A national postal operator is tendering for arms to empty cartons of polybagged goods onto conveyor belts. The work is dull, bends backs and is hard to staff on two shifts. It needs a six-axis picking arm on its own stand, with a suction gripper and its supply lines, ready to anchor to a warehouse floor.

Cartons and belts may stand on any side. The halls are indoor, 5 to 40 °C, with cardboard dust. No oil may reach the goods. The arm must meet ISO 10218-1, hold its place when power fails, and let one person free each joint by hand. Bags are picked now, but the operator will later fit heavier tools that it already owns. This is a middle-priced product: price counts, but so do standing hours.

The control cabinet is a separate lot, fed at 400 V, and holds the drive electronics. The site provides vacuum at 0.8 bar below the room. The operator's tools fix the flange: 50 mm screw circle with six M6, 63 mm outer register, 31.5 mm recess, and a 6 mm pin on the circle, 30° from a screw.

| Need | Target |
|---|---|
| Volume | 600 a year |
| Load at the flange | 20 kg, centre up to 120 mm ahead of the flange and 80 mm off its axis |
| Reach, vertical axis to wrist centre | 2.5 m |
| Picking, cup pointing down | 0.6 to 1.6 m above the floor, 1.2 to 2.0 m out |
| Carton depth | 0.5 m |
| Bag | up to 2 kg |
| Turn about the vertical | full circle |
| Rate | 500 picks an hour |
| Return to a point, at the cup | within 1 mm |
| Mass, complete | 750 kg at most |
| Area fixed to the floor | 1.0 m across at most |
| Mean power | 3.4 kW at most |

The designer's answer:

**Where the shoulder has to stand**

I start from the carton. To reach the bottom of one 0.5 m deep, the gripper needs a slim stem below its widest plate. I give it 559 mm, which puts the cup's lip 693 mm from the flange. With 85 mm from flange to wrist centre, the wrist works 778 mm above the bag.

The links are 1,095 mm for the lower arm and 1,230 mm for the forearm, which lies 175 mm above the elbow axis. The shoulder sits 175 mm ahead of the vertical axis and 495 mm above the base's feet. Full reach is 175 + 1,095 + √(1,230² + 175²) = 2,512 mm.

Bolted straight to the floor, the arm fails at the far, high corner of the picking window: 1,825 mm out and 1,883 mm up is 2,622 mm, and the links give 2,337. A 900 mm pedestal brings that down to 2,073 mm. At the near, low corner the elbow folds to about 47° of its 75°.

**Holding 20 kg at the end of it**

I estimate 38 kg for the lower arm, 62 for the elbow housing with its drives, 25 for forearm and wrist, and 6 for the tooling. Stretched level, the shoulder holds 9.81 × (38 × 0.55 + 62 × 1.095 + 25 × 1.945 + 6 × 2.0 + 20 × 2.56) = 1,970 N m. A balancing spring would cut this, but it adds a pivot and a wearing part. A 4.5 kW motor through a 150:1 cycloidal reducer holds the load without one, so I leave the spring out.

For the elbow I weigh a motor at the shoulder with a parallel rod against a motor on the elbow itself. The rod takes weight off the arm but limits how far the elbow folds. I put the motor at the elbow, lying lengthwise behind the axis, where it partly balances the forearm. A 3.4:1 hypoid pair turns its drive into a 41:1 reducer.

| Axis | Needed at rest, N m | Drive, rated / peak | Reducer rating |
|---|---|---|---|
| Waist | none | 1,250 / 3,200 | 1,960 |
| Shoulder | 1,970 | 2,500 / 6,000 | 3,100 |
| Elbow | 550 | 750 / 1,900 | 1,080 |
| Roll | 50 | 70 / 160 | own gears |
| Bend | 57 | 61 / 110 | own gears |
| Turn | 16 | 20 / 45 | own gears |

The peaks pass the ratings of all three reducers, so their short-time ratings must be confirmed with the supplier.

The waist only accelerates. At full stretch I estimate 430 kg m², so 3,200 N m brings it to 175°/s in about 0.4 s, and a quarter turn takes about 0.9 s if that torque holds up to speed.

Base and frame are ductile iron, sand-cast, because they are complex, stiff and near the waist axis, where weight costs the drives little. Lower arm, elbow housing, forearm and wrist housing are A356 aluminium, also sand-cast. The forearm is an octagon 106 mm across with a 7 mm wall. Counted as the round tube inside it, its root sees about 380 N m / 50,600 mm³ = 7.5 MPa at rest, so stiffness matters more than strength. Its steel journal runs in two taper roller bearings about 180 mm apart: 413 N m / 0.18 m puts 2.3 kN on the rear one, and the weight brings the front one to 2.8 kN.

At peak shoulder torque with the arm upright, I estimate 11 kN m at the floor. Of eight M20 anchors on a 780 mm circle, the most loaded then takes 2 × 11,000 / (8 × 0.39) = 7 kN.

**A wrist without play**

Driving bend and turn from behind the elbow would need nested shafts through the forearm, just where the harness runs. I put two 500 W motors in the forearm's mouth instead. Side by side they can grow only in length, and bend's load sets it: 140 mm, for 1.6 N m. They cost the elbow about 3.6 kg × 9.81 × 1.03 m = 36 N m. Each drives a 20.5:1 hypoid pair and then 29 teeth on 81. Roll has two spur stages, 56:1 together.

No later ratio shrinks the play of the last spur pair. At 0.02 mm on the bend wheel's 60.75 mm radius, the cup moves 0.02 × 778 / 60.75 = 0.26 mm, and roll adds 0.23 mm across it. Fixed bores can't hold 0.02 mm through a chain of castings, so each pinion shaft runs in bushes bored 0.4 mm off centre. Turning them 15° shifts the shaft 0.1 mm.

These wheels are 42CrMo4. Roll and bend are gas-nitrided after hobbing, which leaves the teeth true; the lightly loaded turn wheel stays at 300 HB. Roll is the hard case: 160 N m / 0.0675 m is 2.4 kN on one tooth. I estimate no margin on its flanks if the full load factor is laid on top of peak torque. They must be calculated to ISO 6336 before release, and the teeth widened or the peak cut if they fail.

**Air and wires past turning joints**

The electric harness runs inside where it can, and crosses the shoulder and elbow in sleeved loops outside. It makes a loose half turn in the base, rises through a 62 mm tube in the hollow waist reducer, and passes through the roll journal. The air lines and valve cable run outside, where they can be changed without opening the arm. Left loose they would sag into the cartons, so a sprung slider on the forearm takes in 180 mm of conduit, pulling with about 49 to 154 N. The price is that these outer lines limit the waist and wrist.

A plain stop can't allow a full turn, since lug and stop both have width. I use a pin that the frame's lug swings 30° onto a cheek of the base. Polyurethane dampers end the shoulder's and elbow's travel. The waist's pin has none, yet at 175°/s it would meet ½ × 430 × 3.05² = 2,000 J, so a damper must be added there. Roll, bend and turn have only software limits.

Every motor has a 24 V brake. Six buttons, flush with the connector plate, release them one at a time. On the cabinet's 24 V alone they would be dead in a power cut, when someone may be trapped. So a box on the pedestal keeps a 24 V lithium pack with its own plug: one person switches the cabinet off, pulls the floor power plug and puts the pack's in its place. The pack gives 1 A; the shoulder's brake, the largest, takes 0.9. A freed shoulder or elbow drops under its load, so the arm must be propped or slung before either button is pressed. The gears run in sealed oil rooms.

The gripper's stem gives 25 mm against a spring. Its 60 mm cup is rated at 95 N; a 2 kg bag lifted at 10 m/s² needs 40. The three valves share one output and can only switch together.

**Building 600 a year**

Large links are sand-cast, then milled at their seats and joint faces, and drilled. Motor, wrist and rear covers are die-cast for thin walls, though 600 a year is few to carry the dies. Brackets, duct and saddle are laser-cut and bent, and shafts and bushes turned. Motors, cycloidal reducers, hypoid and mitre sets, the waist's ground gears, bearings, seals and valves are bought.

The pedestal tube's top rim stays bare beside its weld and could cut a hand, so it gets a 0.5 mm chamfer. The pedestal is welded, then the top plate's seats and threads are cut. Cables pass within a millimetre of cut edges at the duct and saddle, and the duct's cable carries 400 V. Both edges get rubber trim from the roll, pressed on before the cables are laid; it isn't drawn. Base, waist reducer and frame go together first, then shoulder drive, lower arm, elbow housing and forearm. The wrist is built aside. A service loop under the rear cover lets it be plugged in while it stands 240 mm off. Covers, oil and tooling come last, and the same loop serves a wrist change.

**Against the brief**

- Load: met at rest at full stretch by the drives of all axes, as tabled. With the load's centre 80 mm to one side, turn's mitre gears add 16 N m to bend, so it needs 57 N m. A 1.3 N m motor would give it 50; the 1.6 N m one gives 50 × 1.6 / 1.3 = 61. Both assume about 67% through the gears, to be measured before release; holding still takes only 57 / 57.3 = 1.0 N m at the motor. Bend's gears are still to be checked for 57 N m as a steady load. In motion, to be tested.
- Reach: met, 2,512 mm.
- Picking window: met at all four corners by the joints' angles; the conduit's slack there is to be tested.
- Carton depth: met, 537 mm below the air fittings, and 512 with the stem pushed in. The three tubes beside the stem need room on one side.
- 2 kg bag: met by the cup's rating; its grip on wrinkled bags is to be tested. Uneven goods call for double the pull, 2 × 40 = 80 N. A 50 mm cup would give 66 N; the 60 mm one, by its area, gives 66 × (60 / 50)² = 95. A fast swing also pulls the bag sideways, so the controller keeps swings with a bag to 5 m/s²: at a guessed friction of 0.5 they then need 2 × (9.81 + 5 / 0.5) = 40 N before doubling, no more than the lift.
- Full circle: missed with the picking lines fitted. The bare arm turns ±180°. Conduit and hose need a rotary cable chain round the base, with slack for half a turn each way; its room has to be worked out. The model below has no such chain yet; it must be in it before release.
- 500 picks an hour: to be tested. Of the 7.2 s, a quarter turn with a bag, 3.1 m at 5 m/s², takes at least 2 × √(3.1 / 5) = 1.6 s, a little more once the pull toward the axis is kept within the 5 too, and the empty one back about 0.9.
- 1 mm return: to be tested. The last gears account for about 0.35 mm, and the stages before them add to it. So does each arc minute of play in the waist's reducer, by 0.58 mm at 2.0 m; the supplier has to state that play.
- Mass: met, 650 kg by estimate, which leaves 100 kg for the missing cable chain.
- Floor area: met, 860 mm.
- 400 V: met, all six motors are wound for it, with at most 335 V of back-EMF at their axes' top speeds. Mean power of 3.4 kW: to be tested.
- Tool flange: met, with all the sizes given.
- Power failure: all six motors have brakes; their hold is to be tested. One person can free each joint by its button, on the cabinet's 24 V or, in a power cut, on the pedestal's pack; both ways are to be tested. For shoulder and elbow, a prop or sling that one person can set alone isn't in the model yet and must be designed.
- ISO 10218-1, oil tightness, dust and 5 to 40 °C: to be tested.
- Standing hours: not shown. The life of gears, bearings and outer lines over two shifts has to be worked out.
- Price: not costed; it must be before release, dies included.

Another weak spot remains. The lower arm has 39 mm masses fed through 19 mm walls, so the foundry must give them feeders or chills of their own, and first castings need sectioning.

design.py (build123d, millimetres) builds the pieces and their assembly, and ends with product, the parts list, where each made piece names the folder of its shop programs. Its other words: bodies: what moves as one, the first standing still; joins: how the copies of a body hold; joints: a tree, each at 0 in the pose drawn; stops: copies that meet at the end of a range; couples: gears, screws, belts and cables; followers: pushed along until they touch; springs: their two ends; cables: drawn only; order: each copy with the way it comes from, and how far; show: about six seconds of the product at work; stands: false if it is held, hung or bolted down; mounted: what a wall, door or bench holds; pushed: stays until it is moved on; yearly: how many are made in a year; spec: the ratings, loads, sizes and flows of such a product; turn: leaves its place by turning; drives: what moves each axis; tools: tool points with their payload; harnesses: wires and cables with their ends, holds and runs, cut to length; tolerances: datums, sizes and fits that matter, by piece. Part 1 of 6:

FILE: design.py
"""Six-axis warehouse picking arm, 20 kg at 2.5 m, on its pedestal, with hose retractor and suction gripper."""

import bisect
import functools
import itertools
import math
from dataclasses import dataclass

from build123d import *


# ---------------------------------------------------------------- axes and pose
PEDESTAL_H = 900
SHOULDER_X, SHOULDER_Z = -175, 495
LOWER_ARM_L = 1095
ELBOW_RISE = 175
FOREARM_L = 1230
FLANGE_L = 85
BASE_YAW = -28
LEAN = 34.5  # lower arm, back from upright
DIP = 2  # forearm, down from level

FRAME = Pos(0, 0, PEDESTAL_H)  # every link faces forward along its own -x
BASE = FRAME * Rot(0, 0, BASE_YAW)
LOWER = FRAME * Pos(SHOULDER_X, 0, SHOULDER_Z) * Rot(0, LEAN, 0)
UPPER = LOWER * Pos(0, 0, LOWER_ARM_L) * Rot(0, -LEAN - DIP, 0)
WRIST = UPPER * Pos(-FOREARM_L, 0, ELBOW_RISE)
TILT = WRIST * Rot(0, DIP, 0)  # the flange looks along its -z
TOOL = TILT * Pos(0, 0, -FLANGE_L)

# ---------------------------------------------------------------- shop standards
PITCH = {3: 0.5, 4: 0.7, 5: 0.8, 6: 1, 8: 1.25, 10: 1.5, 12: 1.75, 16: 2}
CLEAR = {3: 3.4, 4: 4.5, 5: 5.5, 6: 6.6, 8: 9, 10: 11, 12: 13.5, 16: 17.5}
SPOT = {3: 7, 4: 9, 5: 11, 6: 12, 8: 16, 10: 22, 12: 26, 16: 34}  # spot faces and counterbores
DRAFT = math.tan(math.radians(2))
LEAD_IN = 0.5
SHOULDER_LAND = 0.6  # what a chamfer leaves of a low shoulder
PRESS = 0.03  # interference of pressed shafts and hubs
BEARING_FIT = 0.02  # m5 and N7 seats
SLIP = 0.03  # play of spigots, taken off the shaft
SHIM_T = 0.5  # as drawn; each shim is picked at assembly, from 0.2 to 0.8 in steps of 0.05
JOINT_T = 0.5  # gaskets of the connector box and the motor covers
SEAL_LEAD = (1.6, 6)  # depth and length of the 15 degree cone that opens a seal's lip


def facing(way, x=0.0, y=0.0, z=0.0):
    """The plane through a point that looks along an axis. Sketches read (x, y) on z planes, (x, z) on -y and (y, z) on +x; the opposite planes mirror the second."""
    normal = [0, 0, 0]
    normal["xyz".index(way[1])] = 1 if way[0] == "+" else -1
    return Plane(origin=(x, y, z), x_dir=(0, 1, 0) if way[1] == "x" else (1, 0, 0), z_dir=normal)


def tight(bearing):
    """The seat into which a bearing's outer ring is pressed."""
    return bearing[1] - BEARING_FIT


def polar(r, angle, about=(0, 0)):
    return about[0] + r * math.cos(math.radians(angle)), about[1] + r * math.sin(math.radians(angle))


def ring(r, count, start=0.0):
    return [polar(r, start + 360 * k / count) for k in range(count)]


def grid(u, v):
    return [(a, b) for a in u for b in v]


def box_corners(u0, u1, v0, v1, r):
    return [(u0, v0, r), (u1, v0, r), (u1, v1, r), (u0, v1, r)]


def octagon(half_u, half_v, cut, r):
    u, v = half_u, half_v
    return [(a, b, r) for a, b in ((u, cut - v), (u, v - cut), (u - cut, v), (cut - u, v), (-u, v - cut), (-u, cut - v), (cut - u, -v), (u - cut, -v))]


def outline(corners, plane=Plane.XY, inset=0.0):
    """A face through anticlockwise corners (u, v, radius), with every side moved in by inset."""
    flat, edges, ends = [Vector(*c[:2]) for c in corners], [], []
    for k, corner in enumerate(corners):
        come, go = (flat[k] - flat[k - 1]).normalized(), (flat[(k + 1) % len(flat)] - flat[k]).normalized()
        turn = math.atan2(come.cross(go).Z, come.dot(go))
        inward = Vector(-(come + go).Y, (come + go).X).normalized()
        tip = flat[k] + inward * (inset / math.cos(turn / 2))
        r = max(corner[2] - math.copysign(1, turn) * inset, min(corner[2], 2)) if len(corner) > 2 and corner[2] else 0
        leg = r * math.tan(abs(turn) / 2)
        ends.append((tip - come * leg, tip + inward * math.copysign(r / math.cos(turn / 2) - r, turn), tip + go * leg))
    for k, (first, middle, last) in enumerate(ends):
        if (last - first).length > 1e-6:
            edges.append(Edge.make_three_point_arc(first, middle, last))
        if (ends[(k + 1) % len(ends)][0] - last).length > 1e-6:
            edges.append(Edge.make_line(last, ends[(k + 1) % len(ends)][0]))
    return plane * Face(Wire(edges))


def lofted(sections, edge=(0, 0)):
    """A body ruled through sections; edge: radii on the rims of its first and last."""
    with BuildPart() as body:
        loft(sections, ruled=True)
        for section, r in zip((sections[0], sections[-1]), edge):
            if r:
                fillet(min(body.faces(), key=lambda f: (f.center() - section.center()).length).edges(), r)
    return body.part


def drafted(corners, plane, low, high, edge=(0, 0)):
    """An outline on the parting plane, drawn to each side with casting draft."""
    return lofted([outline(corners, plane.offset(w), abs(w) * DRAFT) for w in sorted({low, high, min(max(0, low), high)})], edge)


def eased(rows, count):
    """So many rows at even steps, on curves that pass through the given ones and never overshoot them."""
    steps = [max(abs(b - a) for a, b in zip(one, other)) for one, other in zip(rows, rows[1:])]
    rates = [[(b - a) / h for a, b in zip(one, other)] for one, other, h in zip(rows, rows[1:], steps)]
    slopes = [rates[0], *([2 * p * q / (p + q) if p * q > 0 else 0 for p, q in zip(one, other)] for one, other in zip(rates, rates[1:])), rates[-1]]
    run = [0, *itertools.accumulate(steps)]
    for s in (run[-1] * i / (count - 1) for i in range(count)):
        k = min(bisect.bisect(run, s), len(steps)) - 1
        t, h = (s - run[k]) / steps[k], steps[k]
        yield [(1 - t) ** 2 * ((1 + 2 * t) * a + t * h * p) + t * t * ((3 - 2 * t) * b + (t - 1) * h * q) for a, b, p, q in zip(rows[k], rows[k + 1], slopes[k], slopes[k + 1])]


def faired(rows, plane, count=20, far=math.inf):
    """A smooth body about the parting v = 0; its side toward -v is the mirror, flattened to far. A row is its place along the plane's normal, then half an outline: u on the parting, points (u, v), and u on the parting again."""
    sections = []
    for w, first, *between, last in eased([[w, first, *(n for u, v in points for n in (u, v, -v * min(1, far / max(p[1] for p in points)))), last] for w, first, *points, last in rows], count):
        halves = []
        for side, across in ((1, between[1::3]), (-1, between[2::3])):
            points = [Vector(first, 0, w), *(Vector(u, v, w) for u, v in zip(between[::3], across)), Vector(last, 0, w)]
            ends = [Vector(2 * DRAFT, way * side) * (a - b).length for way, a, b in ((1, *points[:2]), (-1, *points[-2:]))]
            halves.append(Edge.make_spline(points, ends, parameters=list(range(len(points))), scale=False))
        sections.append(plane * Face(Wire(halves[::-1])))
    with BuildPart() as body:
        loft(sections)
    return body.part


def faceted(facets, r, inset=0.0):
    """A body between flat facets (a point, the way out), each moved in by inset, with every edge rounded."""
    with BuildPart() as body:
        Box(1000, 1000, 1000)
        for at, out in facets:
            split(bisect_by=Plane(at, z_dir=out).offset(-r), keep=Keep.BOTTOM)
        offset(amount=r - inset)
    return body.part


def prism(corners, plane, low, high, inset=0.0):
    with BuildPart() as body:
        extrude(outline(corners, plane.offset(low), inset), high - low, dir=plane.z_dir)
    return body.part


def turned(profile, plane=Plane.XY):
    """A half section of corners (r, w, radius), revolved about the plane's normal."""
    with BuildPart() as body:
        revolve(outline(profile, Plane(plane.origin, plane.x_dir, -plane.y_dir)), Axis(plane.origin, plane.z_dir))
    return body.part


def folded(path, t, plane, low, high):
    """Sheet of thickness t that lies left of a path of corners, bent to an inner radius of t."""
    flat, near, far = [Vector(*p) for p in path], [], []
    for k, p in enumerate(flat):
        come, go = (flat[max(k, 1)] - flat[max(k, 1) - 1]).normalized(), (flat[min(k + 1, len(flat) - 1)] - flat[min(k + 1, len(flat) - 1) - 1]).normalized()
        turn = math.atan2(come.cross(go).Z, come.dot(go))
        other = p + Vector(-(come + go).Y, (come + go).X).normalized() * (t / math.cos(turn / 2))
        radii = (0, 0) if abs(turn) < 1e-9 else (2 * t, t) if turn > 0 else (t, 2 * t)
        near.append((p.X, p.Y, radii[0]))
        far.append((other.X, other.Y, radii[1]))
    return prism(near + far[::-1], plane, low, high)


def rim_gasket(rim, inset, width, bolts, size, land):
    """A band along a cover's rim, with a tongue to each of its screws."""
    middle = outline(rim).center()
    with BuildPart() as gasket:
        with BuildSketch():
            add(outline(rim, inset=inset))
            add(outline(rim, inset=inset + width), mode=Mode.SUBTRACT)
            for u, v in bolts:
                with Locations(Pos(u, v) * Rot(0, 0, math.degrees(math.atan2(v - middle.Y, u - middle.X))) * Pos(25, 0)):
                    SlotCenterToCenter(50, 2 * land)
            add(outline(rim, inset=inset), mode=Mode.INTERSECT)
            with Locations(*bolts):
                Circle(CLEAR[size] / 2, mode=Mode.SUBTRACT)
        extrude(amount=JOINT_T)
    return gasket.part


def rod(d, plane, low, high):
    return Solid.make_cylinder(d / 2, high - low, plane.offset(low))


def stepped(outside, inside=(), edge=0.5):
    """Half section of a turned piece from its steps (diameter, from, to), with the outer corners chamfered."""
    points = [p for d, a, b in outside for p in ((d / 2, a), (d / 2, b))]
    points += [p for d, a, b in (inside or [(0, outside[0][1], outside[-1][2])])[::-1] for p in ((d / 2, b), (d / 2, a))]
    flat, profile = [Vector(*p) for p in points], []
    for k, p in enumerate(flat):
        come, go = p - flat[k - 1], flat[(k + 1) % len(flat)] - p
        size = min(edge, come.length - SHOULDER_LAND, go.length - SHOULDER_LAND)
        cut = [p - come.normalized() * size, p + go.normalized() * size] if come.cross(go).Z > 0 and p.X > 0 and size > 0.09 else [p]
        profile += [(q.X, q.Y) for q in cut]
    return profile


def boss(d, plane, height, edge=3):
    """A round cast boss whose face lies on the plane."""
    return turned([(0, -height), (d / 2 + height * DRAFT, -height), (d / 2, 0, edge), (0, 0)], plane)


@dataclass
class Holes:
    """Like holes, entering a face. kind: drill, ream or tap; spot: diameter of a spot face, cut down to the face from sunk above it."""

    face: Plane
    at: list
    d: float
    depth: float
    kind: str = "drill"
    through: bool = False
    spot: float = 0
    sunk: float = 0
    pitch: float = 0

    @property
    def lead(self):
        return self.pitch or PITCH[self.d]

    @property
    def drill(self):
        steps = 20 if self.d < 14 else 4  # stock drills to the millimetre
        return {"drill": self.d, "ream": self.d - max(0.15, 1 / steps)}.get(self.kind) or round((self.d - self.lead) * steps) / steps

    @property
    def drilled(self):
        return self.depth + (0 if self.through or self.kind == "drill" else 1 if self.kind == "ream" else 3 * self.lead)

    def places(self, lift=0.0):
        return [self.face.location * Pos(u, v, lift) for u, v in self.at]

    def tools(self):
        full = self.depth if self.kind == "tap" else self.drilled
        profile = [(self.d / 2, -full), (self.d / 2, 0)]
        profile += [(self.spot / 2, 0), (self.spot / 2, self.sunk), (0, self.sunk)] if self.spot else [(0, 0)]
        if self.drilled > full:
            profile = [(self.drill / 2, -self.drilled), (self.drill / 2, -self.depth)] + profile
        hole = turned([(0, -self.drilled - (0 if self.through else 0.3 * self.drill))] + profile)
        return [place * hole for place in self.places()]

    def threads(self):
        return [{"male": False, "d": self.d, "pitch": self.lead, "from": list(a.position), "to": list(b.position)} for a, b in zip(self.places(), self.places(-self.depth)) if self.kind == "tap"]


@dataclass
class Seat:
    """A stepped bore below a face: steps of (diameter, depth), each with a lead-in if it is among fits."""

    face: Plane
    steps: list
    fits: tuple = ()

    def tools(self):
        profile, top = [(0, 0)], 0
        for d, depth in self.steps:
            profile += [(d / 2 + LEAD_IN, -top), (d / 2, -top - LEAD_IN)] if d in self.fits else [(d / 2, -top)]
            profile.append((d / 2, -depth))
            top = depth
        return [turned((profile + [(0, -top)])[::-1], self.face)]

    def threads(self):
        return []


@dataclass
class Pocket:
    """A milled pocket of anticlockwise corners below a face."""

    face: Plane
    corners: list
    depth: float

    def tools(self):
        return [prism(self.corners, self.face, -self.depth, 0)]

    def threads(self):
        return []


@dataclass
class OuterThread:
    d: float
    pitch: float
    low: float
    high: float

    def threads(self):
        return [{"male": True, "d": self.d, "pitch": self.pitch, "from": [0, 0, self.high], "to": [0, 0, self.low]}]


def tapped(face, at, size, depth, **more):
    return Holes(face, at, size, depth, "tap", **more)


def bolt_holes(face, at, size, grip, sunk=0):
    return Holes(face, at, CLEAR[size], grip, through=True, spot=SPOT[size] * bool(sunk), sunk=sunk)


def machine(features):
    """Cuts named seats and holes from the piece being built."""
    add([tool for feature in features.values() for tool in feature.tools()], mode=Mode.SUBTRACT)


# The made gears run at 2.1 m/s at most; their flanks are hobbed to size, as there is no machine to grind them
@dataclass(frozen=True)
class Gear:
    """Involute spur teeth, 20 degrees, between low and high; one tooth points along +x. The close pairs drive an axis directly; eccentric bushes set their backlash."""

    module: float
    teeth: int
    low: float
    high: float
    close: bool = False

    @property
    def tip(self):
        return self.module * (self.teeth + 2)

    @property
    def backlash(self):
        return 0.02 if self.close else max(round(0.06 * self.module, 2), 0.07)

    def apart(self, other):
        return self.module * (self.teeth + other.teeth) / 2

    def meshed(self, wheel, wheel_turn, toward):
        """How far this gear is turned to mesh with a wheel, from whose centre it lies toward that angle."""
        return toward + 180 + (180 + (toward - wheel_turn) * wheel.teeth) / self.teeth

    def gaps(self):
        pitch = self.module * self.teeth / 2
        base, root, top = pitch * math.cos(math.radians(20)), pitch - 1.25 * self.module, pitch + 1.1 * self.module
        unwound = lambda r: math.tan(math.acos(base / r)) - math.acos(base / r)
        half = lambda r: math.degrees((math.pi * self.module - self.backlash) / 4 / pitch + unwound(pitch) - unwound(max(r, base)))
        start, edges = max(root, base), []
        for k in range(self.teeth):
            at = lambda r, side, tooth=k: polar(r, 360 * tooth / self.teeth + side * half(r))
            for side in (-1, 1):
                edges.append(Edge.make_three_point_arc(at(start, side), at(0.55 * start + 0.45 * top, side), at(top, side)))
                edges += [Edge.make_line(at(root, side), at(start, side))] if root < base else []
            edges += [Edge.make_line(at(top, -1), at(top, 1)), Edge.make_line(at(root, 1), at(root, -1, k + 1))]
        return Pos(0, 0, self.low) * Solid.extrude(Face(Wire.make_circle(top + 1), [Wire(edges)]), (0, 0, self.high - self.low))


@dataclass(frozen=True)
class Key:
    """A parallel key to DIN 6885 A on the +x side of a shaft along z."""

    shaft: float
    w: float
    h: float
    length: float
    sunk: float

    @property
    def floor(self):
        return self.shaft / 2 - self.sunk

    @property
    def top(self):
        return self.floor + self.h + 0.3

    def solid(self, z=0.0):
        with BuildPart() as key:
            with BuildSketch(facing("+x", self.floor, 0, z)):
                SlotOverall(self.length, self.w, rotation=90)
            extrude(amount=self.h)
        return key.part

    def way(self, low, high):
        return prism(box_corners(0, self.top, -self.w / 2, self.w / 2, 0), Plane.XY, low, high)


def threads(*features):
    return [t for named in features for f in named.values() for t in f.threads()]


def flipped(points):
    """Sketch points as the opposite plane reads them."""
    return [(u, -v) for u, v in points]


AXIAL = Plane.XZ  # half sections of turned pieces lie here
CENTRE = [(0, 0)]
SIDE = facing("-y")  # the parting of frame, arm housing and wrist housing


# ---------------------------------------------------------------- standard parts
CAP_HEAD = {3: (5.5, 2.5), 4: (7, 3), 5: (8.5, 4), 6: (10, 5), 8: (13, 6), 10: (16, 8), 12: (18, 10), 16: (24, 14)}  # diameter, key
BUTTON_HEAD = {3: (5.7, 2), 4: (7.6, 2.5), 5: (9.5, 3), 6: (10.5, 4)}
CLIP_W, CLIP_T, CLIP_EAR = 15, 3, 12


@functools.cache
def screw(size, length, head, height, key, dome=0.1):
    with BuildPart() as piece:
        revolve(outline([(0, -length), (size / 2 - 0.6, -length), (size / 2, 0.6 - length), (size / 2, 0), (head / 2, 0), (head / 2, height * (1 - dome)), (head / 2 - height * dome, height), (0, height)], AXIAL))
        with BuildSketch(Plane.XY.offset(height)):
            RegularPolygon(key / 2, 6, major_radius=False)
        extrude(amount=-0.55 * height, mode=Mode.SUBTRACT)
    return piece.part


def make_cap_screw(size, length):
    return screw(size, length, CAP_HEAD[size][0], size, CAP_HEAD[size][1])


def make_washer_screw(size, length, across, t):
    """A cap screw with a captive washer, which bears on z = 0."""
    with BuildPart() as piece:
        with Locations((0, 0, t)):
            add(make_cap_screw(size, length))
        add(rod(across, Plane.XY, 0, t))
    return piece.part


def make_button_screw(size, length):
    return screw(size, length, BUTTON_HEAD[size][0], 0.55 * size, BUTTON_HEAD[size][1], 0.8)


def make_screw_plug(size, length, collar, key):
    return screw(size, length, collar, 3, key)


def make_set_screw(size, length):
    with BuildPart() as grub:
        revolve(outline(stepped([(size, -length, 0)], edge=0.6), AXIAL))
        with BuildSketch():
            RegularPolygon(size / 4, 6, major_radius=False)
        extrude(amount=-2, mode=Mode.SUBTRACT)
    return grub.part


def make_pin(d, length):
    with BuildPart() as pin:
        revolve(outline(stepped([(d, 0, length)], edge=0.6), AXIAL))
    return pin.part


def make_key(key):
    return key.solid()


@functools.cache
def make_ring(bore, outside, width, edge=0.3):
    with BuildPart() as piece:
        revolve(outline(stepped([(outside, 0, width)], [(bore, 0, width)], edge), AXIAL))
    return piece.part


def make_shim_ring(bore, outside, t):
    return make_ring(bore + 0.1, outside - 0.2, t, 0)


def spacer(bore, outside, length):
    with BuildPart() as sleeve:
        with BuildSketch():
            Circle(outside / 2)
            Circle(bore / 2, mode=Mode.SUBTRACT)
        extrude(amount=length)
    return sleeve.part


def make_shaft_nut(bore, outside, width, slot):
    with BuildPart() as nut:
        revolve(outline(stepped([(outside, 0, width)], [(bore, 0, width)]), AXIAL))
        with PolarLocations(outside / 2, 4):
            Box(slot - 1, slot, 3 * width, mode=Mode.SUBTRACT)
    return nut.part


def make_inner_ring(bore, outside, width):
    return make_ring(bore, bore + 0.32 * (outside - bore), width)


def make_outer_ring(bore, outside, width):
    return make_ring(bore + 0.32 * (outside - bore) + 0.6, outside, width)


def make_taper_cup(bore, outside, width):
    r, h = bore / 2, (outside - bore) / 2
    with BuildPart() as cup:
        revolve(outline([(r + 0.62 * h, 0), (r + h, 0, 1), (r + h, 0.76 * width), (r + 0.88 * h, 0.76 * width)], AXIAL))
    return cup.part


def make_taper_cone(bore, outside, width):
    r, h = bore / 2, (outside - bore) / 2
    slope = 0.26 * h / (0.76 * width)
    with BuildPart() as cone:
        revolve(outline([(r, 0, 0.5), (r + 0.26 * h, 0), (r + 0.55 * h, 0.85 * width), (r + 0.55 * h, width), (r, width, 1)], AXIAL))
        with PolarLocations(r + 0.62 * h - 0.1, 22), Locations(Rot(0, math.degrees(math.atan(slope)), 0) * Pos(-0.19 * h, 0, 0.42 * width)):
            Cylinder(0.19 * h, 0.66 * width)
    return cone.part


def make_shaft_seal(bore, outside, width):
    """Drawn free: the lip is smaller than its shaft, and the rubber case 0.3 larger than its bore."""
    r = bore / 2 - 0.06 * (outside - bore)
    h = outside / 2 + 0.15 - r
    with BuildPart() as seal:
        revolve(outline([(r + a * h, b * width) for a, b in ((0.25, 0), (0.9, 0), (1, 0.1), (1, 0.9), (0.9, 1), (0.72, 1), (0.72, 0.3), (0.42, 0.3), (0.35, 0.95), (0.22, 0.95), (0, 0.74), (0, 0.68), (0.22, 0.3))], AXIAL))
    return seal.part


def make_circlip(groove, t, width):
    """A bore's retaining ring as it sits in its groove."""
    with BuildPart() as clip:
        with BuildSketch():
            Circle(groove / 2)
            with Locations((0.2 * width, 0)):
                Circle(groove / 2 - 0.8 * width, mode=Mode.SUBTRACT)
            with Locations([polar(groove / 2 - 0.62 * width, a) for a in (-18, 18)]):
                Circle(0.55 * width)
                Circle(t / 2, mode=Mode.SUBTRACT)
            Polygon((0, 0), polar(groove, -14), polar(groove, 14), align=None, mode=Mode.SUBTRACT)
        extrude(amount=t)
    return clip.part


def make_o_ring(bore):
    """A 2 mm cord in the groove of a spigot that fits this bore."""
    with BuildPart() as seal:
        Torus(bore / 2 - 0.6, 1)
    return seal.part


def o_ring_groove(bore, z):
    return turned(box_corners(bore / 2 - 1.6, bore / 2 + 1, z - 1.3, z + 1.3, 0))


def make_standoff(size, across, length):
    with BuildPart() as post:
        with BuildSketch():
            RegularPolygon(across / 2, 6, major_radius=False)
            Circle(size / 2, mode=Mode.SUBTRACT)
        extrude(amount=length)
    return post.part


def clip_eye(d):
    """Where a cable lies in a P-clip, seen from the clip's screw; it runs along y."""
    return Pos(-d / 2 - CLIP_EAR, 0, d / 2 + CLIP_T)


@functools.cache
def make_clip(d):
    with BuildPart() as clip:
        extrude(outline([(-d / 2 - CLIP_EAR, -CLIP_W / 2), (8, -CLIP_W / 2, 6), (8, CLIP_W / 2, 6), (-d / 2 - CLIP_EAR, CLIP_W / 2)]), CLIP_T)
        Hole(CLEAR[6] / 2)
        with Locations(clip_eye(d) * Rot(90, 0, 0)):
            Cylinder(d / 2 + CLIP_T - 0.2, CLIP_W)
            Cylinder(d / 2, CLIP_W, mode=Mode.SUBTRACT)
    return clip.part


def make_fitting(thread, length, across, bore, nose):
    """A screw-in gland, tube fitting or hose tail: thread below z = 0, hexagon, and a nose (diameter, height)."""
    with BuildPart() as fitting:
        revolve(outline(stepped([(thread, -length, 0), (nose[0], 0, nose[1])], edge=0.8), AXIAL))
        with BuildSketch():
            RegularPolygon(across / 2, 6, major_radius=False)
        extrude(amount=6)
        Hole(bore / 2)
    return fitting.part


# ---------------------------------------------------------------- servo motors
SPIGOT_L = 6
SOCKET_H = 12
KEY_HOLE = 20


@dataclass(frozen=True)
class Motor:
    """Flange face on z = 0, shaft along +z. The sockets stand on the rear face, with their mouths toward +x, or rearward on a slim motor."""

    side: float
    half: float
    cut: float
    length: float
    flange: float
    circle: float
    screw: int
    spigot: float
    shaft: float
    reach: float
    lid: tuple = ()
    shield: tuple = ()
    key: Key = None
    end_screw: int = 0
    flat: float = 0
    thrust: tuple = ()  # a clamped pair of angular contact bearings behind the flange, for a hypoid pinion's thrust
    pinion: float = 0  # diameter of a hypoid pinion that is cut on the shaft itself; drawn without teeth
    socket: float = SOCKET_H

    @property
    def slim(self):
        return self.side < 60

    @property
    def bolts(self):
        return bolt_holes(facing("-z", z=-self.flange), ring(self.circle / 2, 4, 45), self.screw, self.flange)

    @property
    def cuts(self):
        return {"flange": self.bolts} | ({"lid": tapped(facing("-z", z=-self.length), flipped(self.lid), *((3, 6) if self.slim else (5, 10)))} if self.lid else {})

    @property
    def rotor_cuts(self):
        return {"end": tapped(facing("+z", z=self.reach), CENTRE, self.end_screw, 19)} if self.end_screw else {}

    def mouth(self, k):
        """Power socket (0) or resolver socket (1), looking along its plug's way out."""
        y = (-10, 10)[k]
        return Plane((-2, y, -self.length - SOCKET_H), (0, 1, 0), (0, 0, -1)) if self.slim else Plane((-0.3 * self.half, y, -self.length - self.socket / 2), (0, 1, 0), (1, 0, 0))

    def room(self, part):
        """Diameter, from and to of the rotor pack, the brake and the resolver."""
        d, a, b = {"rotor": (1.15, 0.6, 0.12), "brake": (1.4, 0.8, 0.66), "resolver": (0.8, 0.94, 0.86)}[part]
        front = min([-round(b * self.length)] + [z - 1 for z in self.races])
        return round(d * self.half), -round(a * self.length), front

    @property
    def races(self):
        return [-self.thrust[2], -2 * self.thrust[2] - 1] if self.thrust else []


MOTOR2_RIM = ((124, -40, 8), (124, 42, 8), (76, 92, 8), (-46, 92, 8), (-82, 50, 8), (-82, -50, 8), (-46, -90, 8), (74, -90, 8))
MOTOR1 = Motor(142, 68, 34, 210, 20, 165, 10, 110, 24, 50, lid=tuple(ring(62, 4, 45)), end_screw=8)
MOTOR2 = Motor(172, 82, 38, 176, 18, 200, 12, 130, 28, 55, lid=((-36, -50), (96, -52), (96, 54), (-36, 50)), shield=MOTOR2_RIM, key=Key(28, 8, 7, 32, 4), socket=20)
MOTOR3 = Motor(116, 55, 29, 135, 12, 130, 8, 80, 20, 36, end_screw=6, flat=2, thrust=(20, 47, 14))  # 7204 B
MOTOR4 = Motor(80, 38, 20, 140, 8, 90, 5, 50, 14, 26, flat=1)
WRIST_MOTOR = Motor(56, 27, 16, 140, 6, 63, 4, 30, 15, 35.5, lid=tuple(grid((10.5,), (-6.5, 6.5))), thrust=(15, 35, 11), pinion=14)  # 7202 B


@functools.cache
def make_motor_stator(m):
    with BuildPart() as case:
        with BuildSketch():
            Rectangle(m.side, m.side)
            Circle(m.circle / 2 + 1.12 * m.screw, mode=Mode.INTERSECT)
        extrude(amount=-m.flange)
        extrude(outline(octagon(m.half, m.half, m.cut, 4)), -m.length)
        add(turned(stepped([(m.spigot - SLIP, -1, SPIGOT_L)])))
        add(o_ring_groove(m.spigot, SPIGOT_L / 2), mode=Mode.SUBTRACT)
        if m.shield:
            add(prism(m.shield, Plane.XY, -m.length, 16 - m.length))
            for place in m.bolts.places():  # a key reaches the flange screws through the end shield
                add(rod(KEY_HOLE, Plane(place), 0, m.length), mode=Mode.SUBTRACT)
        for k in (0, 1):
            add(prism(box_corners(-8, 8, -m.socket / 2, m.socket / 2, 0), m.mouth(k), -SOCKET_H, 0))
        add(rod(m.shaft + 0.1, Plane.XY, m.room("resolver")[1] - 1, SPIGOT_L), mode=Mode.SUBTRACT)
        d, low, high = m.room("rotor")
        add(rod(d + 1, Plane.XY, low - 0.1, high + 0.1), mode=Mode.SUBTRACT)
        for d, low, high in (m.room("brake"), m.room("resolver")):
            add(rod(d, Plane.XY, low, high), mode=Mode.SUBTRACT)
        for z in m.races:
            add(rod(m.thrust[1], Plane.XY, z, z + m.thrust[2]), mode=Mode.SUBTRACT)
        machine(m.cuts)
    return case.part


@functools.cache
def make_motor_rotor(m):
    d, low, high = m.room("rotor")
    nose = [(m.shaft, high, SPIGOT_L + 2), (m.pinion, SPIGOT_L + 2, m.reach)] if m.pinion else [(m.shaft, high, m.reach)]
    with BuildPart() as rotor:
        revolve(outline(stepped([(m.shaft, m.room("resolver")[1], low), (d, low, high), *nose]), AXIAL))
        if m.key:
            add(m.key.solid(m.reach - m.key.length / 2 - 3))
        if m.flat:
            add(prism(box_corners(m.shaft / 2 - m.flat, m.shaft, -m.shaft, m.shaft, 0), Plane.XY, SPIGOT_L + 2, m.reach), mode=Mode.SUBTRACT)
        machine(m.rotor_cuts)
    return rotor.part


def make_motor_part(m, part):
    d, low, high = m.room(part)
    with BuildPart() as piece:
        revolve(outline(stepped([(d, low, high)], [(m.shaft + 0.4, low, high)]), AXIAL))
    return piece.part


def motor_shim(m):
    """Lies under a motor's flange, and sets the mounting distance of its hypoid pinion."""
    with BuildPart() as shim:
        with BuildSketch():
            Rectangle(m.side - 2, m.side - 2)
            Circle(m.circle / 2 + 1.12 * m.screw, mode=Mode.INTERSECT)
            Circle(m.spigot / 2 + 0.5, mode=Mode.SUBTRACT)
            with Locations(m.bolts.at):
                Circle(CLEAR[m.screw] / 2, mode=Mode.SUBTRACT)
        extrude(amount=SHIM_T)
    return shim.part


def make_motor_3_shim():
    return motor_shim(MOTOR3)


def make_wrist_motor_shim():
    return motor_shim(WRIST_MOTOR)


# ---------------------------------------------------------------- cycloidal reducers
POSTS = (60, 180, 300)


@dataclass(frozen=True)
class Reducer:
    """The case's flange seats on z = 0 with its spigot below; the carrier's output face is at z = face."""

    outside: float
    circle: float
    count: int
    screw: int
    body: float
    spigot: float
    flange: float
    front: float
    carrier: float
    back: float
    face: float
    out: tuple
    out_screw: int
    core: float
    ratio: int
    through: bool = False

    @property
    def pattern(self):
        return ring(self.circle / 2, self.count, 180 / self.count)

    @property
    def bolts(self):
        return bolt_holes(facing("+z", z=self.flange), self.pattern, self.screw, self.flange)

    @property
    def cuts(self):
        if self.through:
            return {"output": bolt_holes(facing("-z", z=self.back), self.out, self.out_screw, self.face - self.back)}
        return {"output": tapped(facing("+z", z=self.face), self.out, self.out_screw, 1.8 * self.out_screw)}

    @property
    def race(self):
        """Bore, outside and width of the two angular contact main bearings."""
        return self.carrier - 6, self.body - 11, round(0.16 * (self.front + self.spigot))

    @property
    def races(self):
        return 6 - self.spigot, self.front - 7 - self.race[2]

    @property
    def gap(self):
        return self.races[0] + self.race[2] + 2, self.races[1] - 2

    @property
    def output_ring(self):
        """Size and height of the output's O-ring: on the spigot if screws pass through the carrier, else in its face, inside the screws."""
        return (self.carrier, self.face - 5) if self.through else (self.core + 30, self.face - 0.6)

    def posts(self, more=0.0):
        with BuildSketch() as sketch:
            for a in POSTS:
                Polygon((0, 0), *[polar(self.carrier, a + b * (36 + more)) for b in (-1, 0, 1)], align=None)
            Circle(self.carrier / 2 - 6 + more, mode=Mode.INTERSECT)
            Circle(0.33 * self.carrier - more, mode=Mode.SUBTRACT)
        return sketch.sketch


REDUCER1 = Reducer(345, 322, 16, 12, 295, 40, 23, 50, 264, -46, 68, tuple(polar(116, a + b) for a in POSTS for b in (-30, -10, 10, 30)), 12, 118, 64, through=True)
REDUCER2 = Reducer(295, 276, 16, 10, 253, 30, 26, 62, 222, -42, 80, tuple(ring(92, 12, 15)), 12, 50, 150)
REDUCER3 = Reducer(204, 188, 12, 8, 170, 22, 20, 45, 146, -28, 57, tuple(ring(58, 12, 15)), 10, 36, 41)
LOWER_SEAL, INPUT_SEAL = (REDUCER1.carrier, 278, 5), (REDUCER1.core, 136, 8)  # reducer 1 is the floor of the waist's oil bath, so it is sealed below too
SUMP_PORT = Plane((0, REDUCER1.outside / 2, 9), z_dir=(0, 1, 0))
SUMP_CUTS = {"drain": tapped(SUMP_PORT, CENTRE, 10, 12, pitch=1), "drain way": Holes(SUMP_PORT, CENTRE, 8, 34, through=True)}
RING_PINS = 40  # pins and lobes are drawn just out of mesh


@functools.cache
def make_reducer_case(r):
    with BuildPart() as case:
        revolve(outline(stepped([(r.body - 2 * SLIP, -r.spigot, 0), (r.outside, 0, r.flange), (r.body, r.flange, r.front)], [(r.carrier + 2, -r.spigot, r.races[0]), (r.race[1], r.races[0], r.front)]), AXIAL))
        with BuildSketch(Plane.XY.offset(r.gap[0] - 2)):
            with PolarLocations(r.race[1] / 2, RING_PINS):
                Circle(3)
        extrude(amount=r.gap[1] - r.gap[0] + 4)
        add(o_ring_groove(r.body, -5), mode=Mode.SUBTRACT)
        machine({"flange": r.bolts})
        if r.through:
            machine(SUMP_CUTS | {"seal": Seat(facing("-z", z=-r.spigot), [LOWER_SEAL[1:]])})
    return case.part


@functools.cache
def make_reducer_carrier(r):
    with BuildPart() as carrier:
        revolve(outline(stepped([(r.carrier, r.back, r.races[0]), (r.race[0] - 0.1, r.races[0], r.gap[0])], [(r.core + 0.1, r.back, r.gap[0])]), AXIAL))
        extrude(Pos(0, 0, r.gap[0]) * r.posts(), r.gap[1] - r.gap[0], dir=(0, 0, 1))
        revolve(outline(stepped([(r.race[0] - 0.1, r.gap[1], r.races[1] + r.race[2]), (r.carrier - 2 * SLIP, r.races[1] + r.race[2], r.face)], [(r.core + 0.1, r.gap[1], r.face)]), AXIAL))
        d, z = r.output_ring
        add(o_ring_groove(d, z) if r.through else turned(box_corners(d / 2 - 1.9, d / 2 + 0.7, z - 1, z + 1, 0)), mode=Mode.SUBTRACT)
        machine(r.cuts)
        if r.through:
            machine({"seal": Seat(facing("-z", z=r.back), [INPUT_SEAL[1:]]), "oil ways": Holes(facing("+z", z=r.face), ring(95, 3), 12, r.face - r.gap[1], through=True)})
    return carrier.part


@functools.cache
def make_cycloid_disc(r):
    crest, step = r.race[1] / 2 - 3.3, 360 / (RING_PINS - 1)
    with BuildPart() as disc:
        with BuildSketch():
            with BuildLine():
                for k in range(RING_PINS - 1):
                    ThreePointArc(polar(crest - 2.5, step * k), polar(crest, step * (k + 0.5)), polar(crest - 2.5, step * (k + 1)))
            make_face()
            add(r.posts(), mode=Mode.SUBTRACT)
            Circle(r.core / 2 + 6.1, mode=Mode.SUBTRACT)
        extrude(amount=(r.gap[1] - r.gap[0]) / 2 - 0.5)
    return disc.part


def eccentric(r, low, high):
    return [(r.core, low, r.gap[0] + 0.1), (r.core + 12, r.gap[0] + 0.1, r.gap[1] - 0.1), (r.core, r.gap[1] - 0.1, high)]


WAIST_SEAL = (70, 90, 10)  # closes the oil bath round the cable tube, between a shoulder and a circlip
CIRCLIP, CIRCLIP_GROOVE = (93.5, 3, 7.6), (REDUCER1.back + 5, 3.15)  # DIN 472 90 x 3: groove, thickness, widest section; the groove's place and width
WAIST_SEAL_Z = sum(CIRCLIP_GROOVE)
SLEEVE_TOP = 76
SLEEVE_BORES = [(WAIST_SEAL[1], REDUCER1.back, WAIST_SEAL_Z + WAIST_SEAL[2]), (78, WAIST_SEAL_Z + WAIST_SEAL[2], SLEEVE_TOP)]
SLEEVE_CUTS = {"gear": tapped(facing("+z", z=SLEEVE_TOP), ring(49, 6), 6, 12)}
ELBOW_KEY = Key(25, 8, 7, 20, 4)
STUB = (-105, -77)  # seat of the hypoid wheel on the input of reducer 3
STUB_CUTS = {"end": tapped(facing("-z", z=STUB[0] + 0.5), CENTRE, 8, 19)}


def make_reducer_1_input():
    with BuildPart() as shaft:
        revolve(outline(stepped(eccentric(REDUCER1, REDUCER1.back, SLEEVE_TOP), SLEEVE_BORES, 1), AXIAL))
        add(rod(CIRCLIP[0], Plane.XY, CIRCLIP_GROOVE[0], WAIST_SEAL_Z), mode=Mode.SUBTRACT)
        machine(SLEEVE_CUTS)
    return shaft.part


def make_reducer_2_input():
    with BuildPart() as shaft:
        revolve(outline(stepped(eccentric(REDUCER2, -62, 74), [(MOTOR2.shaft, -62, -16), (0, -16, 74)]), AXIAL))
        add(MOTOR2.key.way(-62, -16), mode=Mode.SUBTRACT)
    return shaft.part


def make_reducer_3_input():
    with BuildPart() as shaft:
        revolve(outline(stepped([(ELBOW_KEY.shaft, STUB[0] + 0.5, STUB[1]), *eccentric(REDUCER3, STUB[1], 52)]), AXIAL))
        add(ELBOW_KEY.solid(sum(STUB) / 2), mode=Mode.SUBTRACT)
        machine(STUB_CUTS)
    return shaft.part


# ---------------------------------------------------------------- pedestal
TUBE_D, TUBE_WALL = 670, 8
TOP_PLATE_D, TOP_PLATE_T, TOP_PLATE_HOLE = 660, 25, 200
FLOOR_PLATE_D, FLOOR_PLATE_T, FLOOR_PLATE_HOLE = 860, 20, 560
TUBE_H = PEDESTAL_H - TOP_PLATE_T - FLOOR_PLATE_T
FOOT_R, FOOT_ANGLES = 260, (60, 300, 180)
FEET = [polar(FOOT_R, a) for a in FOOT_ANGLES]
LOCATOR = (17.5, 25, 18)  # sleeves in the two rear feet
LOCATOR_SUNK = 6
LOCATOR_DEPTH = LOCATOR[2] - LOCATOR_SUNK + 1
LOCATOR_SLOT = box_corners(-LOCATOR[1] / 2, LOCATOR[1] / 2, -LOCATOR[1] / 2 - 1, LOCATOR[1] / 2 + 1, LOCATOR[1] / 2)  # the second sleeve only clocks the base
LOCATOR_SECTION = stepped([(LOCATOR[1] - SLIP, 0, LOCATOR[2])], [(LOCATOR[0], 0, LOCATOR[2])])
BRACKET_T, BRACKET_X = 4, (-56, 66)
BRACKET_PATH = [(-415, -150), (-338, -150), (-338, 0), (-252, 0)]
BRACKET_CUTS = {"plate": bolt_holes(facing("+z", z=BRACKET_T), grid((-35, 45), (-305, -272)), 6, BRACKET_T), "profile": bolt_holes(facing("+z", z=BRACKET_T - 150), grid((-25, 35), (-385,)), 8, BRACKET_T), "guard": bolt_holes(facing("-y", y=-338 - BRACKET_T), grid((-32, 42), (-45, -100)), 6, BRACKET_T)}
DUCT_T, DUCT_Z, DUCT_ANGLE = 2, (-625, -45), 27
DUCT_SIDE = [polar(14, -90 - DUCT_ANGLE, polar(TUBE_D / 2, -DUCT_ANGLE)), polar(20, 90 - DUCT_ANGLE, polar(TUBE_D / 2, -DUCT_ANGLE)), (402, -134), (482, -82)]
DUCT_PATH = DUCT_SIDE + flipped(DUCT_SIDE)[::-1]
DUCT_SCREWS = grid((0,), (-215, -560))


def on_tube(angle, lift=0.0):
    return Plane((*polar(TUBE_D / 2 + lift, angle), 0), (*polar(1, angle + 90), 0), (*polar(1, angle), 0))


DUCT_CUTS = {side: bolt_holes(on_tube(side * DUCT_ANGLE, DUCT_T), DUCT_SCREWS, 6, DUCT_T) for side in (-1, 1)}
TUBE_CUTS = {side: tapped(on_tube(side * DUCT_ANGLE), DUCT_SCREWS, 6, TUBE_WALL + 0.5, through=True) for side in (-1, 1)}
TUBE_CUTS |= {"hose": tapped(on_tube(168), [(0, -190)], 6, TUBE_WALL + 0.5, through=True), "conduit": tapped(on_tube(132), [(0, -290)], 6, TUBE_WALL + 0.5, through=True)}
RELEASE_ANGLE, RELEASE_Z, RELEASE_T = -50, -290, 4  # the battery that frees the brakes in a power cut hangs beside the duct
RELEASE_SCREWS = grid((0,), (-110, 110))
RELEASE_CUTS = {"foot": bolt_holes(facing("+z", z=RELEASE_T), RELEASE_SCREWS, 6, RELEASE_T)}
TUBE_CUTS |= {"release battery": tapped(on_tube(RELEASE_ANGLE), [(u, RELEASE_Z + v) for u, v in RELEASE_SCREWS], 6, TUBE_WALL + 0.5, through=True)}
TOP_PLATE_CUTS = {"feet": tapped(Plane.XY, FEET, 16, TOP_PLATE_T, through=True), "bracket": tapped(Plane.XY, BRACKET_CUTS["plate"].at, 6, 12)}
TOP_PLATE_CUTS |= {k: Seat(facing("+z", *FEET[k]), [(LOCATOR[1], LOCATOR_SUNK)], (LOCATOR[1],)) for k in (0, 1)}


def floor_plate_blank():
    with BuildPart() as plate:
        with BuildSketch():
            Circle(FLOOR_PLATE_D / 2)
            Circle(FLOOR_PLATE_HOLE / 2, mode=Mode.SUBTRACT)
            with PolarLocations(390, 8, 22.5):  # for M20 floor anchors
                Circle(12, mode=Mode.SUBTRACT)
        extrude(amount=FLOOR_PLATE_T)
    return plate.part


def make_floor_plate():
    with BuildPart() as plate:
        add(floor_plate_blank())
        chamfer(plate.faces().sort_by(Axis.Z)[-1].outer_wire().edges(), LEAD_IN)
    return plate.part


def make_pedestal_tube():
    with BuildPart() as tube:
        with BuildSketch(Plane.XY.offset(-TOP_PLATE_T)):
            Circle(TUBE_D / 2)
            Circle(TUBE_D / 2 - TUBE_WALL, mode=Mode.SUBTRACT)
        extrude(amount=-TUBE_H)
        chamfer(tube.faces().sort_by(Axis.Z)[-1].outer_wire().edges(), LEAD_IN)  # the one rim that stays bare
        machine(TUBE_CUTS)
    return tube.part


def top_plate_blank():
    with BuildPart() as plate:
        with BuildSketch():
            Circle(TOP_PLATE_D / 2)
            Circle(TOP_PLATE_HOLE / 2, mode=Mode.SUBTRACT)
        extrude(amount=-TOP_PLATE_T)
    return plate.part


def make_top_plate():
    with BuildPart() as plate:
        add(top_plate_blank())
        chamfer(plate.faces().sort_by(Axis.Z)[-1].outer_wire().edges(), LEAD_IN)
        machine(TOP_PLATE_CUTS)
    return plate.part


def make_locating_sleeve():
    with BuildPart() as sleeve:
        revolve(outline(LOCATOR_SECTION, AXIAL))
    return sleeve.part


def make_profile_bracket():
    with BuildPart() as bracket:
        add(folded(BRACKET_PATH, BRACKET_T, facing("+x"), *BRACKET_X))
        machine(BRACKET_CUTS)
    return bracket.part


def make_release_battery():
    with BuildPart() as pack:
        with BuildSketch():
            RectangleRounded(60, 246, 6)
        extrude(amount=RELEASE_T)
        add(drafted(box_corners(-55, 55, -90, 90, 10), Plane.XY, 0, 75, (0, 4)))
        machine(RELEASE_CUTS)
    return pack.part


def make_cable_duct():  # rubber trim from the roll covers its cut edges at the cables; it isn't drawn
    with BuildPart() as duct:
        add(folded(DUCT_PATH[::-1], DUCT_T, Plane.XY, *DUCT_Z))
        machine(DUCT_CUTS)
    return duct.part


# ---------------------------------------------------------------- base
DRUM_R, DRUM_LOW, DRUM_HIGH = 228, 16, 122
BASE_TOP, BASE_TOP_R, BASE_RING = 145, 178, 33
BASE_WALL, BASE_HOLE = 14, 276
FOOT_END, FOOT_W, FOOT_H = 290, 98, 58
DRUM_RIBS = (120, 150, 210, 240)  # low ribs on the drum's shoulder
TRUNK_END, TRUNK_HALF, TRUNK_TOP = 292, 149, 186
TRUNK_ROWS = [(DRUM_LOW, 120), (104, 186), (TRUNK_TOP, 218)]  # height, front
TRUNK_DIP_HALF, TRUNK_DIP = 72, 168
TRUNK_MOUTH = box_corners(-114, 114, 34, 152, 14)
BASE_PARTING = facing("+z", z=DRUM_LOW)
BASE_PLATE_D, BASE_PLATE_T, BASE_PLATE_Z = 314, 4, DRUM_LOW + 2
BOX_SCREWS = grid((-126, 126), (75, 135))  # inside the connector box
CAP_AT, CAP_D, CAP_Z = polar(198, 277), 30, 141
CLIP_LUG, CLIP_LUG_TOP = box_corners(147, 165, 28, 52, 4), 86  # carries the harness clip, in line with the trunk's mouth
STOP_PIVOT_X, STOP_PIN_L, STOP_PIN_W, STOP_PIN_T = 268, 78, 28, 15  # the waist's stop pin lies in the trunk's dip
STOP_SWING = 30
PIVOT_D, PIVOT_L, PIVOT_SUNK = 16, 20, 4  # ISO 7379 shoulder screw
STOP_CHEEK = [(*polar(along, 180 - STOP_SWING, polar(STOP_PIN_W / 2, 90 - STOP_SWING, (STOP_PIVOT_X, 0))), 4) for along in (80, 30)] + [(248, 95, 4), (203, 95, 4)]
STOP_PIN_CUTS = {"pivot": Holes(facing("+z", z=STOP_PIN_T), CENTRE, PIVOT_D, STOP_PIN_T, "ream", True)}

BASE_CUTS = {
    "reducer seat": Seat(facing("+z", z=BASE_TOP), [(REDUCER1.body, BASE_RING)], (REDUCER1.body,)),
    "reducer screws": tapped(facing("+z", z=BASE_TOP), REDUCER1.pattern, REDUCER1.screw, 20),
    "foot bolts": bolt_holes(facing("+z", z=FOOT_H - 2), FEET, 16, FOOT_H - 2, 2),
    "inspection hole": Seat(facing("+z", *CAP_AT, CAP_Z), [(CAP_D, 40)]),
    "earth screw": tapped(facing("+z", z=TRUNK_TOP), [(262, 112)], 6, 12),
    "plate seat": Seat(facing("-z", z=DRUM_LOW), [(BASE_PLATE_D + 2, BASE_PLATE_Z - DRUM_LOW)]),
    "plate screws": tapped(facing("-z", z=BASE_PLATE_Z), ring(148, 4, 45), 6, BASE_WALL - 2, through=True),
    "box screws": tapped(facing("+x", TRUNK_END), BOX_SCREWS, 6, 18),
    "harness clip": tapped(facing("+x", CLIP_LUG[1][0]), [(40, CLIP_LUG_TOP - 11)], 6, 11),
    "pivot seat": Seat(facing("+z", STOP_PIVOT_X, 0, TRUNK_DIP), [(PIVOT_D, PIVOT_SUNK)], (PIVOT_D,)),
    "pivot thread": tapped(facing("+z", STOP_PIVOT_X, 0, TRUNK_DIP - PIVOT_SUNK), CENTRE, 12, 12, through=True),
    "sleeve seat": Seat(facing("-z", *FEET[0]), [(LOCATOR[1], LOCATOR_DEPTH)], (LOCATOR[1],)),
    "sleeve slot": Pocket(facing("-z", *FEET[1]), LOCATOR_SLOT, LOCATOR_DEPTH),
}
BASE_PLATE_CUTS = {"rim": bolt_holes(facing("-z", z=-BASE_PLATE_T), BASE_CUTS["plate screws"].at, 6, BASE_PLATE_T)}


@functools.cache
def base_skin():
    with BuildPart() as foot:
        add(drafted(box_corners(190, FOOT_END, -FOOT_W / 2, FOOT_W / 2, 7), BASE_PARTING, -DRUM_LOW, FOOT_H - DRUM_LOW, (0, 3)))
        for y in (-36, 36):  # a rib each side of the bolt
            add(lofted([outline(box_corners(168, end, y - half, y + half, 4), facing("+z", z=z)) for z, end, half in ((FOOT_H - 4, FOOT_END - 6, 8), (DRUM_HIGH + 14, DRUM_R - 6, 5.5), (BASE_TOP - 2, BASE_TOP_R + 8, 5))]))
    with BuildPart() as trunk:
        add(lofted([outline(box_corners(front, TRUNK_END + 30, -TRUNK_HALF, TRUNK_HALF, 14), facing("+z", z=z), (z - DRUM_LOW) * DRAFT) for z, front in TRUNK_ROWS], (0, 5)))
        split(bisect_by=facing("-x", TRUNK_END))
        with BuildPart(mode=Mode.SUBTRACT):
            add(prism([(-TRUNK_DIP_HALF, TRUNK_DIP, 8), (TRUNK_DIP_HALF, TRUNK_DIP, 8), (TRUNK_DIP_HALF + 10, TRUNK_TOP + 10), (-TRUNK_DIP_HALF - 10, TRUNK_TOP + 10)], facing("+x"), 190, TRUNK_END + 1))
            cheek = drafted(STOP_CHEEK, facing("+z", z=TRUNK_DIP), 0, 30)
            add([cheek, cheek.mirror(Plane.XZ)], mode=Mode.SUBTRACT)
    rib = lofted([outline(box_corners(168, end, -half, half, 3), facing("+z", z=z)) for z, end, half in ((DRUM_HIGH - 6, DRUM_R - 8, 5), (DRUM_HIGH + 6, DRUM_R - 10, 4.5), (BASE_TOP - 3, BASE_TOP_R + 4, 4))])
    with BuildPart() as skin:
        revolve(outline([(0, DRUM_LOW), (DRUM_R, DRUM_LOW), (DRUM_R - 4, DRUM_HIGH, 14), (BASE_TOP_R + 1, BASE_TOP - 8, 5), (BASE_TOP_R, BASE_TOP), (0, BASE_TOP)], AXIAL))
        add(trunk.part)
        with Locations([Rot(0, 0, a) for a in FOOT_ANGLES]):
            add(foot.part)
        with Locations([Rot(0, 0, a) for a in DRUM_RIBS]):
            add(rib)
        add(boss(CAP_D + 14, facing("+z", *CAP_AT, CAP_Z), 24, 2))
    return skin.part


@functools.cache
def base_room():
    floor, inner, under = DRUM_LOW + BASE_WALL, DRUM_R - BASE_WALL, BASE_TOP - BASE_RING
    with BuildPart() as room:
        revolve(outline([(0, 1), (BASE_HOLE / 2 - 1, 1), (BASE_HOLE / 2, floor, 3), (inner, floor, 8), (inner - 3, 111, 10), (BASE_TOP_R + 2, 122, 4), (BASE_TOP_R - 2, under, 3), (0, under)], AXIAL))
        add(lofted([outline(box_corners(-132, 132, floor + 1, top, 12), facing("+x", x)) for x, top in ((150, 90), (198, 94), (224, 154), (TRUNK_END - 26, 154))], (0, 6)))
        add(prism(TRUNK_MOUTH, facing("+x"), TRUNK_END - 40, TRUNK_END + 8))
        add(prism(CLIP_LUG, Plane.XY, DRUM_LOW, CLIP_LUG_TOP), mode=Mode.SUBTRACT)
    return room.part


def make_base():
    with BuildPart() as base:
        add(base_skin())
        add(base_room(), mode=Mode.SUBTRACT)
        machine(BASE_CUTS)
    return base.part


def make_stop_pin():
    with BuildPart() as pin:
        with BuildSketch(), Locations((-STOP_PIN_L / 2, 0)):
            SlotCenterToCenter(STOP_PIN_L, STOP_PIN_W)
        extrude(amount=STOP_PIN_T)
        with BuildSketch():
            Circle(PIVOT_D + 3)
        extrude(amount=STOP_PIN_T)
        machine(STOP_PIN_CUTS)
    return pin.part


def make_pivot_screw():
    with BuildPart() as pivot:
        add(screw(12, PIVOT_L + 18, 24, 11, 8))
        add(rod(PIVOT_D - 0.05, Plane.XY, -PIVOT_L, 0))
    return pivot.part


def make_inspection_cap():
    with BuildPart() as cap:
        revolve(outline(stepped([(CAP_D + 0.6, -10, 0), (CAP_D + 6, 0, 3)], [(CAP_D - 4, -10, 0), (0, 0, 3)]), AXIAL))
    return cap.part


def make_base_plate():
    with BuildPart() as plate:
        with BuildSketch():
            Circle(BASE_PLATE_D / 2)
        extrude(amount=-BASE_PLATE_T)
        machine(BASE_PLATE_CUTS)
    return plate.part


# ---------------------------------------------------------------- connector box; its pieces are drawn as seen from behind, z rearward
BOX = BASE * facing("+x", TRUNK_END + JOINT_T).location
BOX_RIM, BOX_DEPTH, BOX_WALL = box_corners(-146, 146, 26, 190, 10), 91, 5
BOX_LIP = box_corners(-150, 150, 154, 200, 0)  # closes the box's front over the trunk's dip
BOX_LEDGE, BOX_LEDGE_T = box_corners(116, 160, 63, 147, 6), 11  # inside each end wall, for the box's own screws and its earth
PANEL_SCREWS, POST_R = grid((-134, 134), (38, 178)), 8
BOX_GASKET = [(-142, 26, 8), (142, 26, 8), (142, 183, 8), (98, 183, 4), (82, 166, 4), (-82, 166, 4), (-98, 183, 4), (-142, 183, 8)]
PANEL_T = 4
PANEL = BOX * Pos(0, 0, BOX_DEPTH + JOINT_T)
PANEL_OUT = facing("+z", z=PANEL_T)
POWER_AT, SIGNAL_AT, BATTERY_AT = (-28, 116), (70, 155), (-28, 48)
POWER_SCREWS, SIGNAL_SCREWS, BATTERY_SCREWS = grid((-16, 16), (-41.5, 41.5)), grid((-13, 13), (-13, 13)), grid((-32, 32), (0,))  # power: size 10B bulkhead housing
POWER_WINDOW, SIGNAL_HOLE = (36, 70), 23
SOCKET_OUT, POWER_PLUG_L, SIGNAL_PLUG_L = 22, 84, 58
BOARD_T, STANDOFF_L = 1.6, 12
MEASURING_AT, MEASURING_SIZE = (66, 88), (112, 84)
BRAKE_AT, BRAKE_SIZE = (-92, 108), (56, 132)
BUTTON_X, BUTTON_PITCH, BUTTON_D = -16, 19, 10
BUTTONS = [(BUTTON_X, BUTTON_PITCH * (k - 2.5)) for k in range(6)]


def about(centre, points):
    return [(centre[0] + u, centre[1] + v) for u, v in points]


def board_holes(size):
    return grid((5 - size[0] / 2, size[0] / 2 - 5), (5 - size[1] / 2, size[1] / 2 - 5))


LEDGE_GRIP = 9
LEDGE_SEAT = facing("+z", z=LEDGE_GRIP)
BOX_CUTS = {
    "screws": bolt_holes(LEDGE_SEAT, BOX_SCREWS, 6, LEDGE_GRIP, BOX_LEDGE_T - LEDGE_GRIP),
    "earth screw": tapped(LEDGE_SEAT, [(-124, 105)], 6, LEDGE_GRIP, through=True, spot=18, sunk=BOX_LEDGE_T - LEDGE_GRIP),
    "plate screws": tapped(facing("+z", z=BOX_DEPTH), PANEL_SCREWS, 6, 14),
}
PANEL_CUTS = {
    "box": bolt_holes(PANEL_OUT, PANEL_SCREWS, 6, PANEL_T),
    "standoffs": bolt_holes(PANEL_OUT, about(MEASURING_AT, board_holes(MEASURING_SIZE)) + about(BRAKE_AT, board_holes(BRAKE_SIZE)), 3, PANEL_T),
    "buttons": Holes(PANEL_OUT, about(BRAKE_AT, BUTTONS), BUTTON_D + 1, PANEL_T, through=True),
    "signal": Holes(PANEL_OUT, [SIGNAL_AT], SIGNAL_HOLE, PANEL_T, through=True),
    "power screws": tapped(PANEL_OUT, about(POWER_AT, POWER_SCREWS), 4, PANEL_T, through=True),
    "signal screws": tapped(PANEL_OUT, about(SIGNAL_AT, SIGNAL_SCREWS), 3, PANEL_T, through=True),
    "battery": tapped(facing("-z"), flipped(about(BATTERY_AT, BATTERY_SCREWS)), 3, PANEL_T, through=True),
}


def box_skin():
    with BuildPart() as skin:
        add(drafted(BOX_RIM, Plane.XY, 0, BOX_DEPTH))
        for v in (150, 168):  # two beads along each side
            add(drafted(box_corners(-150, 150, v - 6, v + 6, 4), Plane.XY, 0, BOX_DEPTH))
    return skin.part


def box_room(past=1):
    with BuildPart() as room:
        add(lofted([outline(BOX_RIM, Plane.XY.offset(z), BOX_WALL + z * DRAFT) for z in (-past, BOX_DEPTH + past)]))
        for u, v in PANEL_SCREWS:  # a post in each corner
            du, dv = math.copysign(20 - POST_R, u), math.copysign(20 - POST_R, v - 100)
            add(prism(box_corners(u + du - 20, u + du + 20, v + dv - 20, v + dv + 20, POST_R), Plane.XY, -past, BOX_DEPTH + past), mode=Mode.SUBTRACT)
        ledge = prism(BOX_LEDGE, Plane.XY, -past, BOX_LEDGE_T)
        add([ledge, ledge.mirror(Plane.YZ)], mode=Mode.SUBTRACT)
        add(prism(BOX_LIP, Plane.XY, -past, BOX_WALL), mode=Mode.SUBTRACT)
    return room.part


def make_connector_box():
    with BuildPart() as box:
        add(box_skin())
        add(box_room(), mode=Mode.SUBTRACT)
        machine(BOX_CUTS)
    return box.part


def make_box_gasket():
    with BuildPart() as gasket:
        with BuildSketch():
            add(outline(BOX_GASKET))
            add(outline(TRUNK_MOUTH), mode=Mode.SUBTRACT)
            with Locations(BOX_SCREWS):
                Circle(CLEAR[6] / 2, mode=Mode.SUBTRACT)
        extrude(amount=JOINT_T)
    return gasket.part


def make_plate_gasket():
    return rim_gasket(BOX_RIM, BOX_DEPTH * DRAFT, BOX_WALL + 2, PANEL_SCREWS, 6, POST_R)


def make_connector_plate():
    with BuildPart() as plate:
        extrude(outline(BOX_RIM, inset=BOX_DEPTH * DRAFT), PANEL_T)
        with BuildSketch(), Locations(POWER_AT):
            RectangleRounded(*POWER_WINDOW, 2)
        extrude(amount=PANEL_T, mode=Mode.SUBTRACT)
        machine(PANEL_CUTS)
    return plate.part


def bare_board(size):
    with BuildPart() as board:
        with BuildSketch():
            Rectangle(*size)
            with Locations(board_holes(size)):
                Circle(1.6, mode=Mode.SUBTRACT)
        extrude(amount=BOARD_T)
    return board.part


def make_measuring_board():
    return bare_board(MEASURING_SIZE)


def make_brake_board():
    return bare_board(BRAKE_SIZE)


def make_brake_button():
    with BuildPart() as button:
        with BuildSketch():
            Rectangle(12, 12)
        extrude(amount=7)
        revolve(outline([(0, 0), (BUTTON_D / 2, 0), (BUTTON_D / 2, STANDOFF_L + PANEL_T, 2), (0, STANDOFF_L + PANEL_T)], AXIAL))  # flush, so that a knock lifts no brake
    return button.part


def make_battery():
    with BuildPart() as pack:
        with BuildSketch():
            RectangleRounded(74, 18, 3)
            with Locations(BATTERY_SCREWS):
                Circle(CLEAR[3] / 2, mode=Mode.SUBTRACT)
        extrude(amount=3)
        with BuildSketch():
            SlotOverall(52, 17)
        extrude(amount=54)
    return pack.part


def make_power_socket():
    with BuildPart() as socket:
        with BuildSketch():
            RectangleRounded(43.4, 93, 4)
            with Locations(POWER_SCREWS):
                Circle(CLEAR[4] / 2, mode=Mode.SUBTRACT)
        extrude(amount=4)
        with BuildSketch():
            RectangleRounded(43, 73, 5)
        extrude(amount=SOCKET_OUT)
        with BuildSketch():
            RectangleRounded(POWER_WINDOW[0] - 1, POWER_WINDOW[1] - 1, 3)
        extrude(amount=-20)
        with BuildSketch(Plane.XY.offset(SOCKET_OUT)):
            RectangleRounded(34, 64, 3)
        extrude(amount=-14, mode=Mode.SUBTRACT)
    return socket.part


def make_power_plug():
    with BuildPart() as plug:
        add(drafted(box_corners(-21.5, 21.5, -36.5, 36.5, 8), Plane.XY, 0, 56, (0, 4)))
        revolve(outline(stepped([(34, 50, POWER_PLUG_L)], edge=3), AXIAL))
        with BuildSketch():
            RectangleRounded(34, 64, 3)
        extrude(amount=-12)
    return plug.part


def make_signal_socket():
    with BuildPart() as socket:
        with BuildSketch():
            RectangleRounded(34, 34, 3)
            with Locations(SIGNAL_SCREWS):
                Circle(CLEAR[3] / 2, mode=Mode.SUBTRACT)
        extrude(amount=3)
        revolve(outline(stepped([(SIGNAL_HOLE - 1, -16, 0), (23, 0, SOCKET_OUT)]), AXIAL))
    return socket.part


def make_signal_plug():
    with BuildPart() as plug:
        revolve(outline(stepped([(28, -10, 14), (24, 14, 44), (18, 44, SIGNAL_PLUG_L)], [(23, -10, 0), (0, 0, SIGNAL_PLUG_L)], 0.8), AXIAL))
    return plug.part
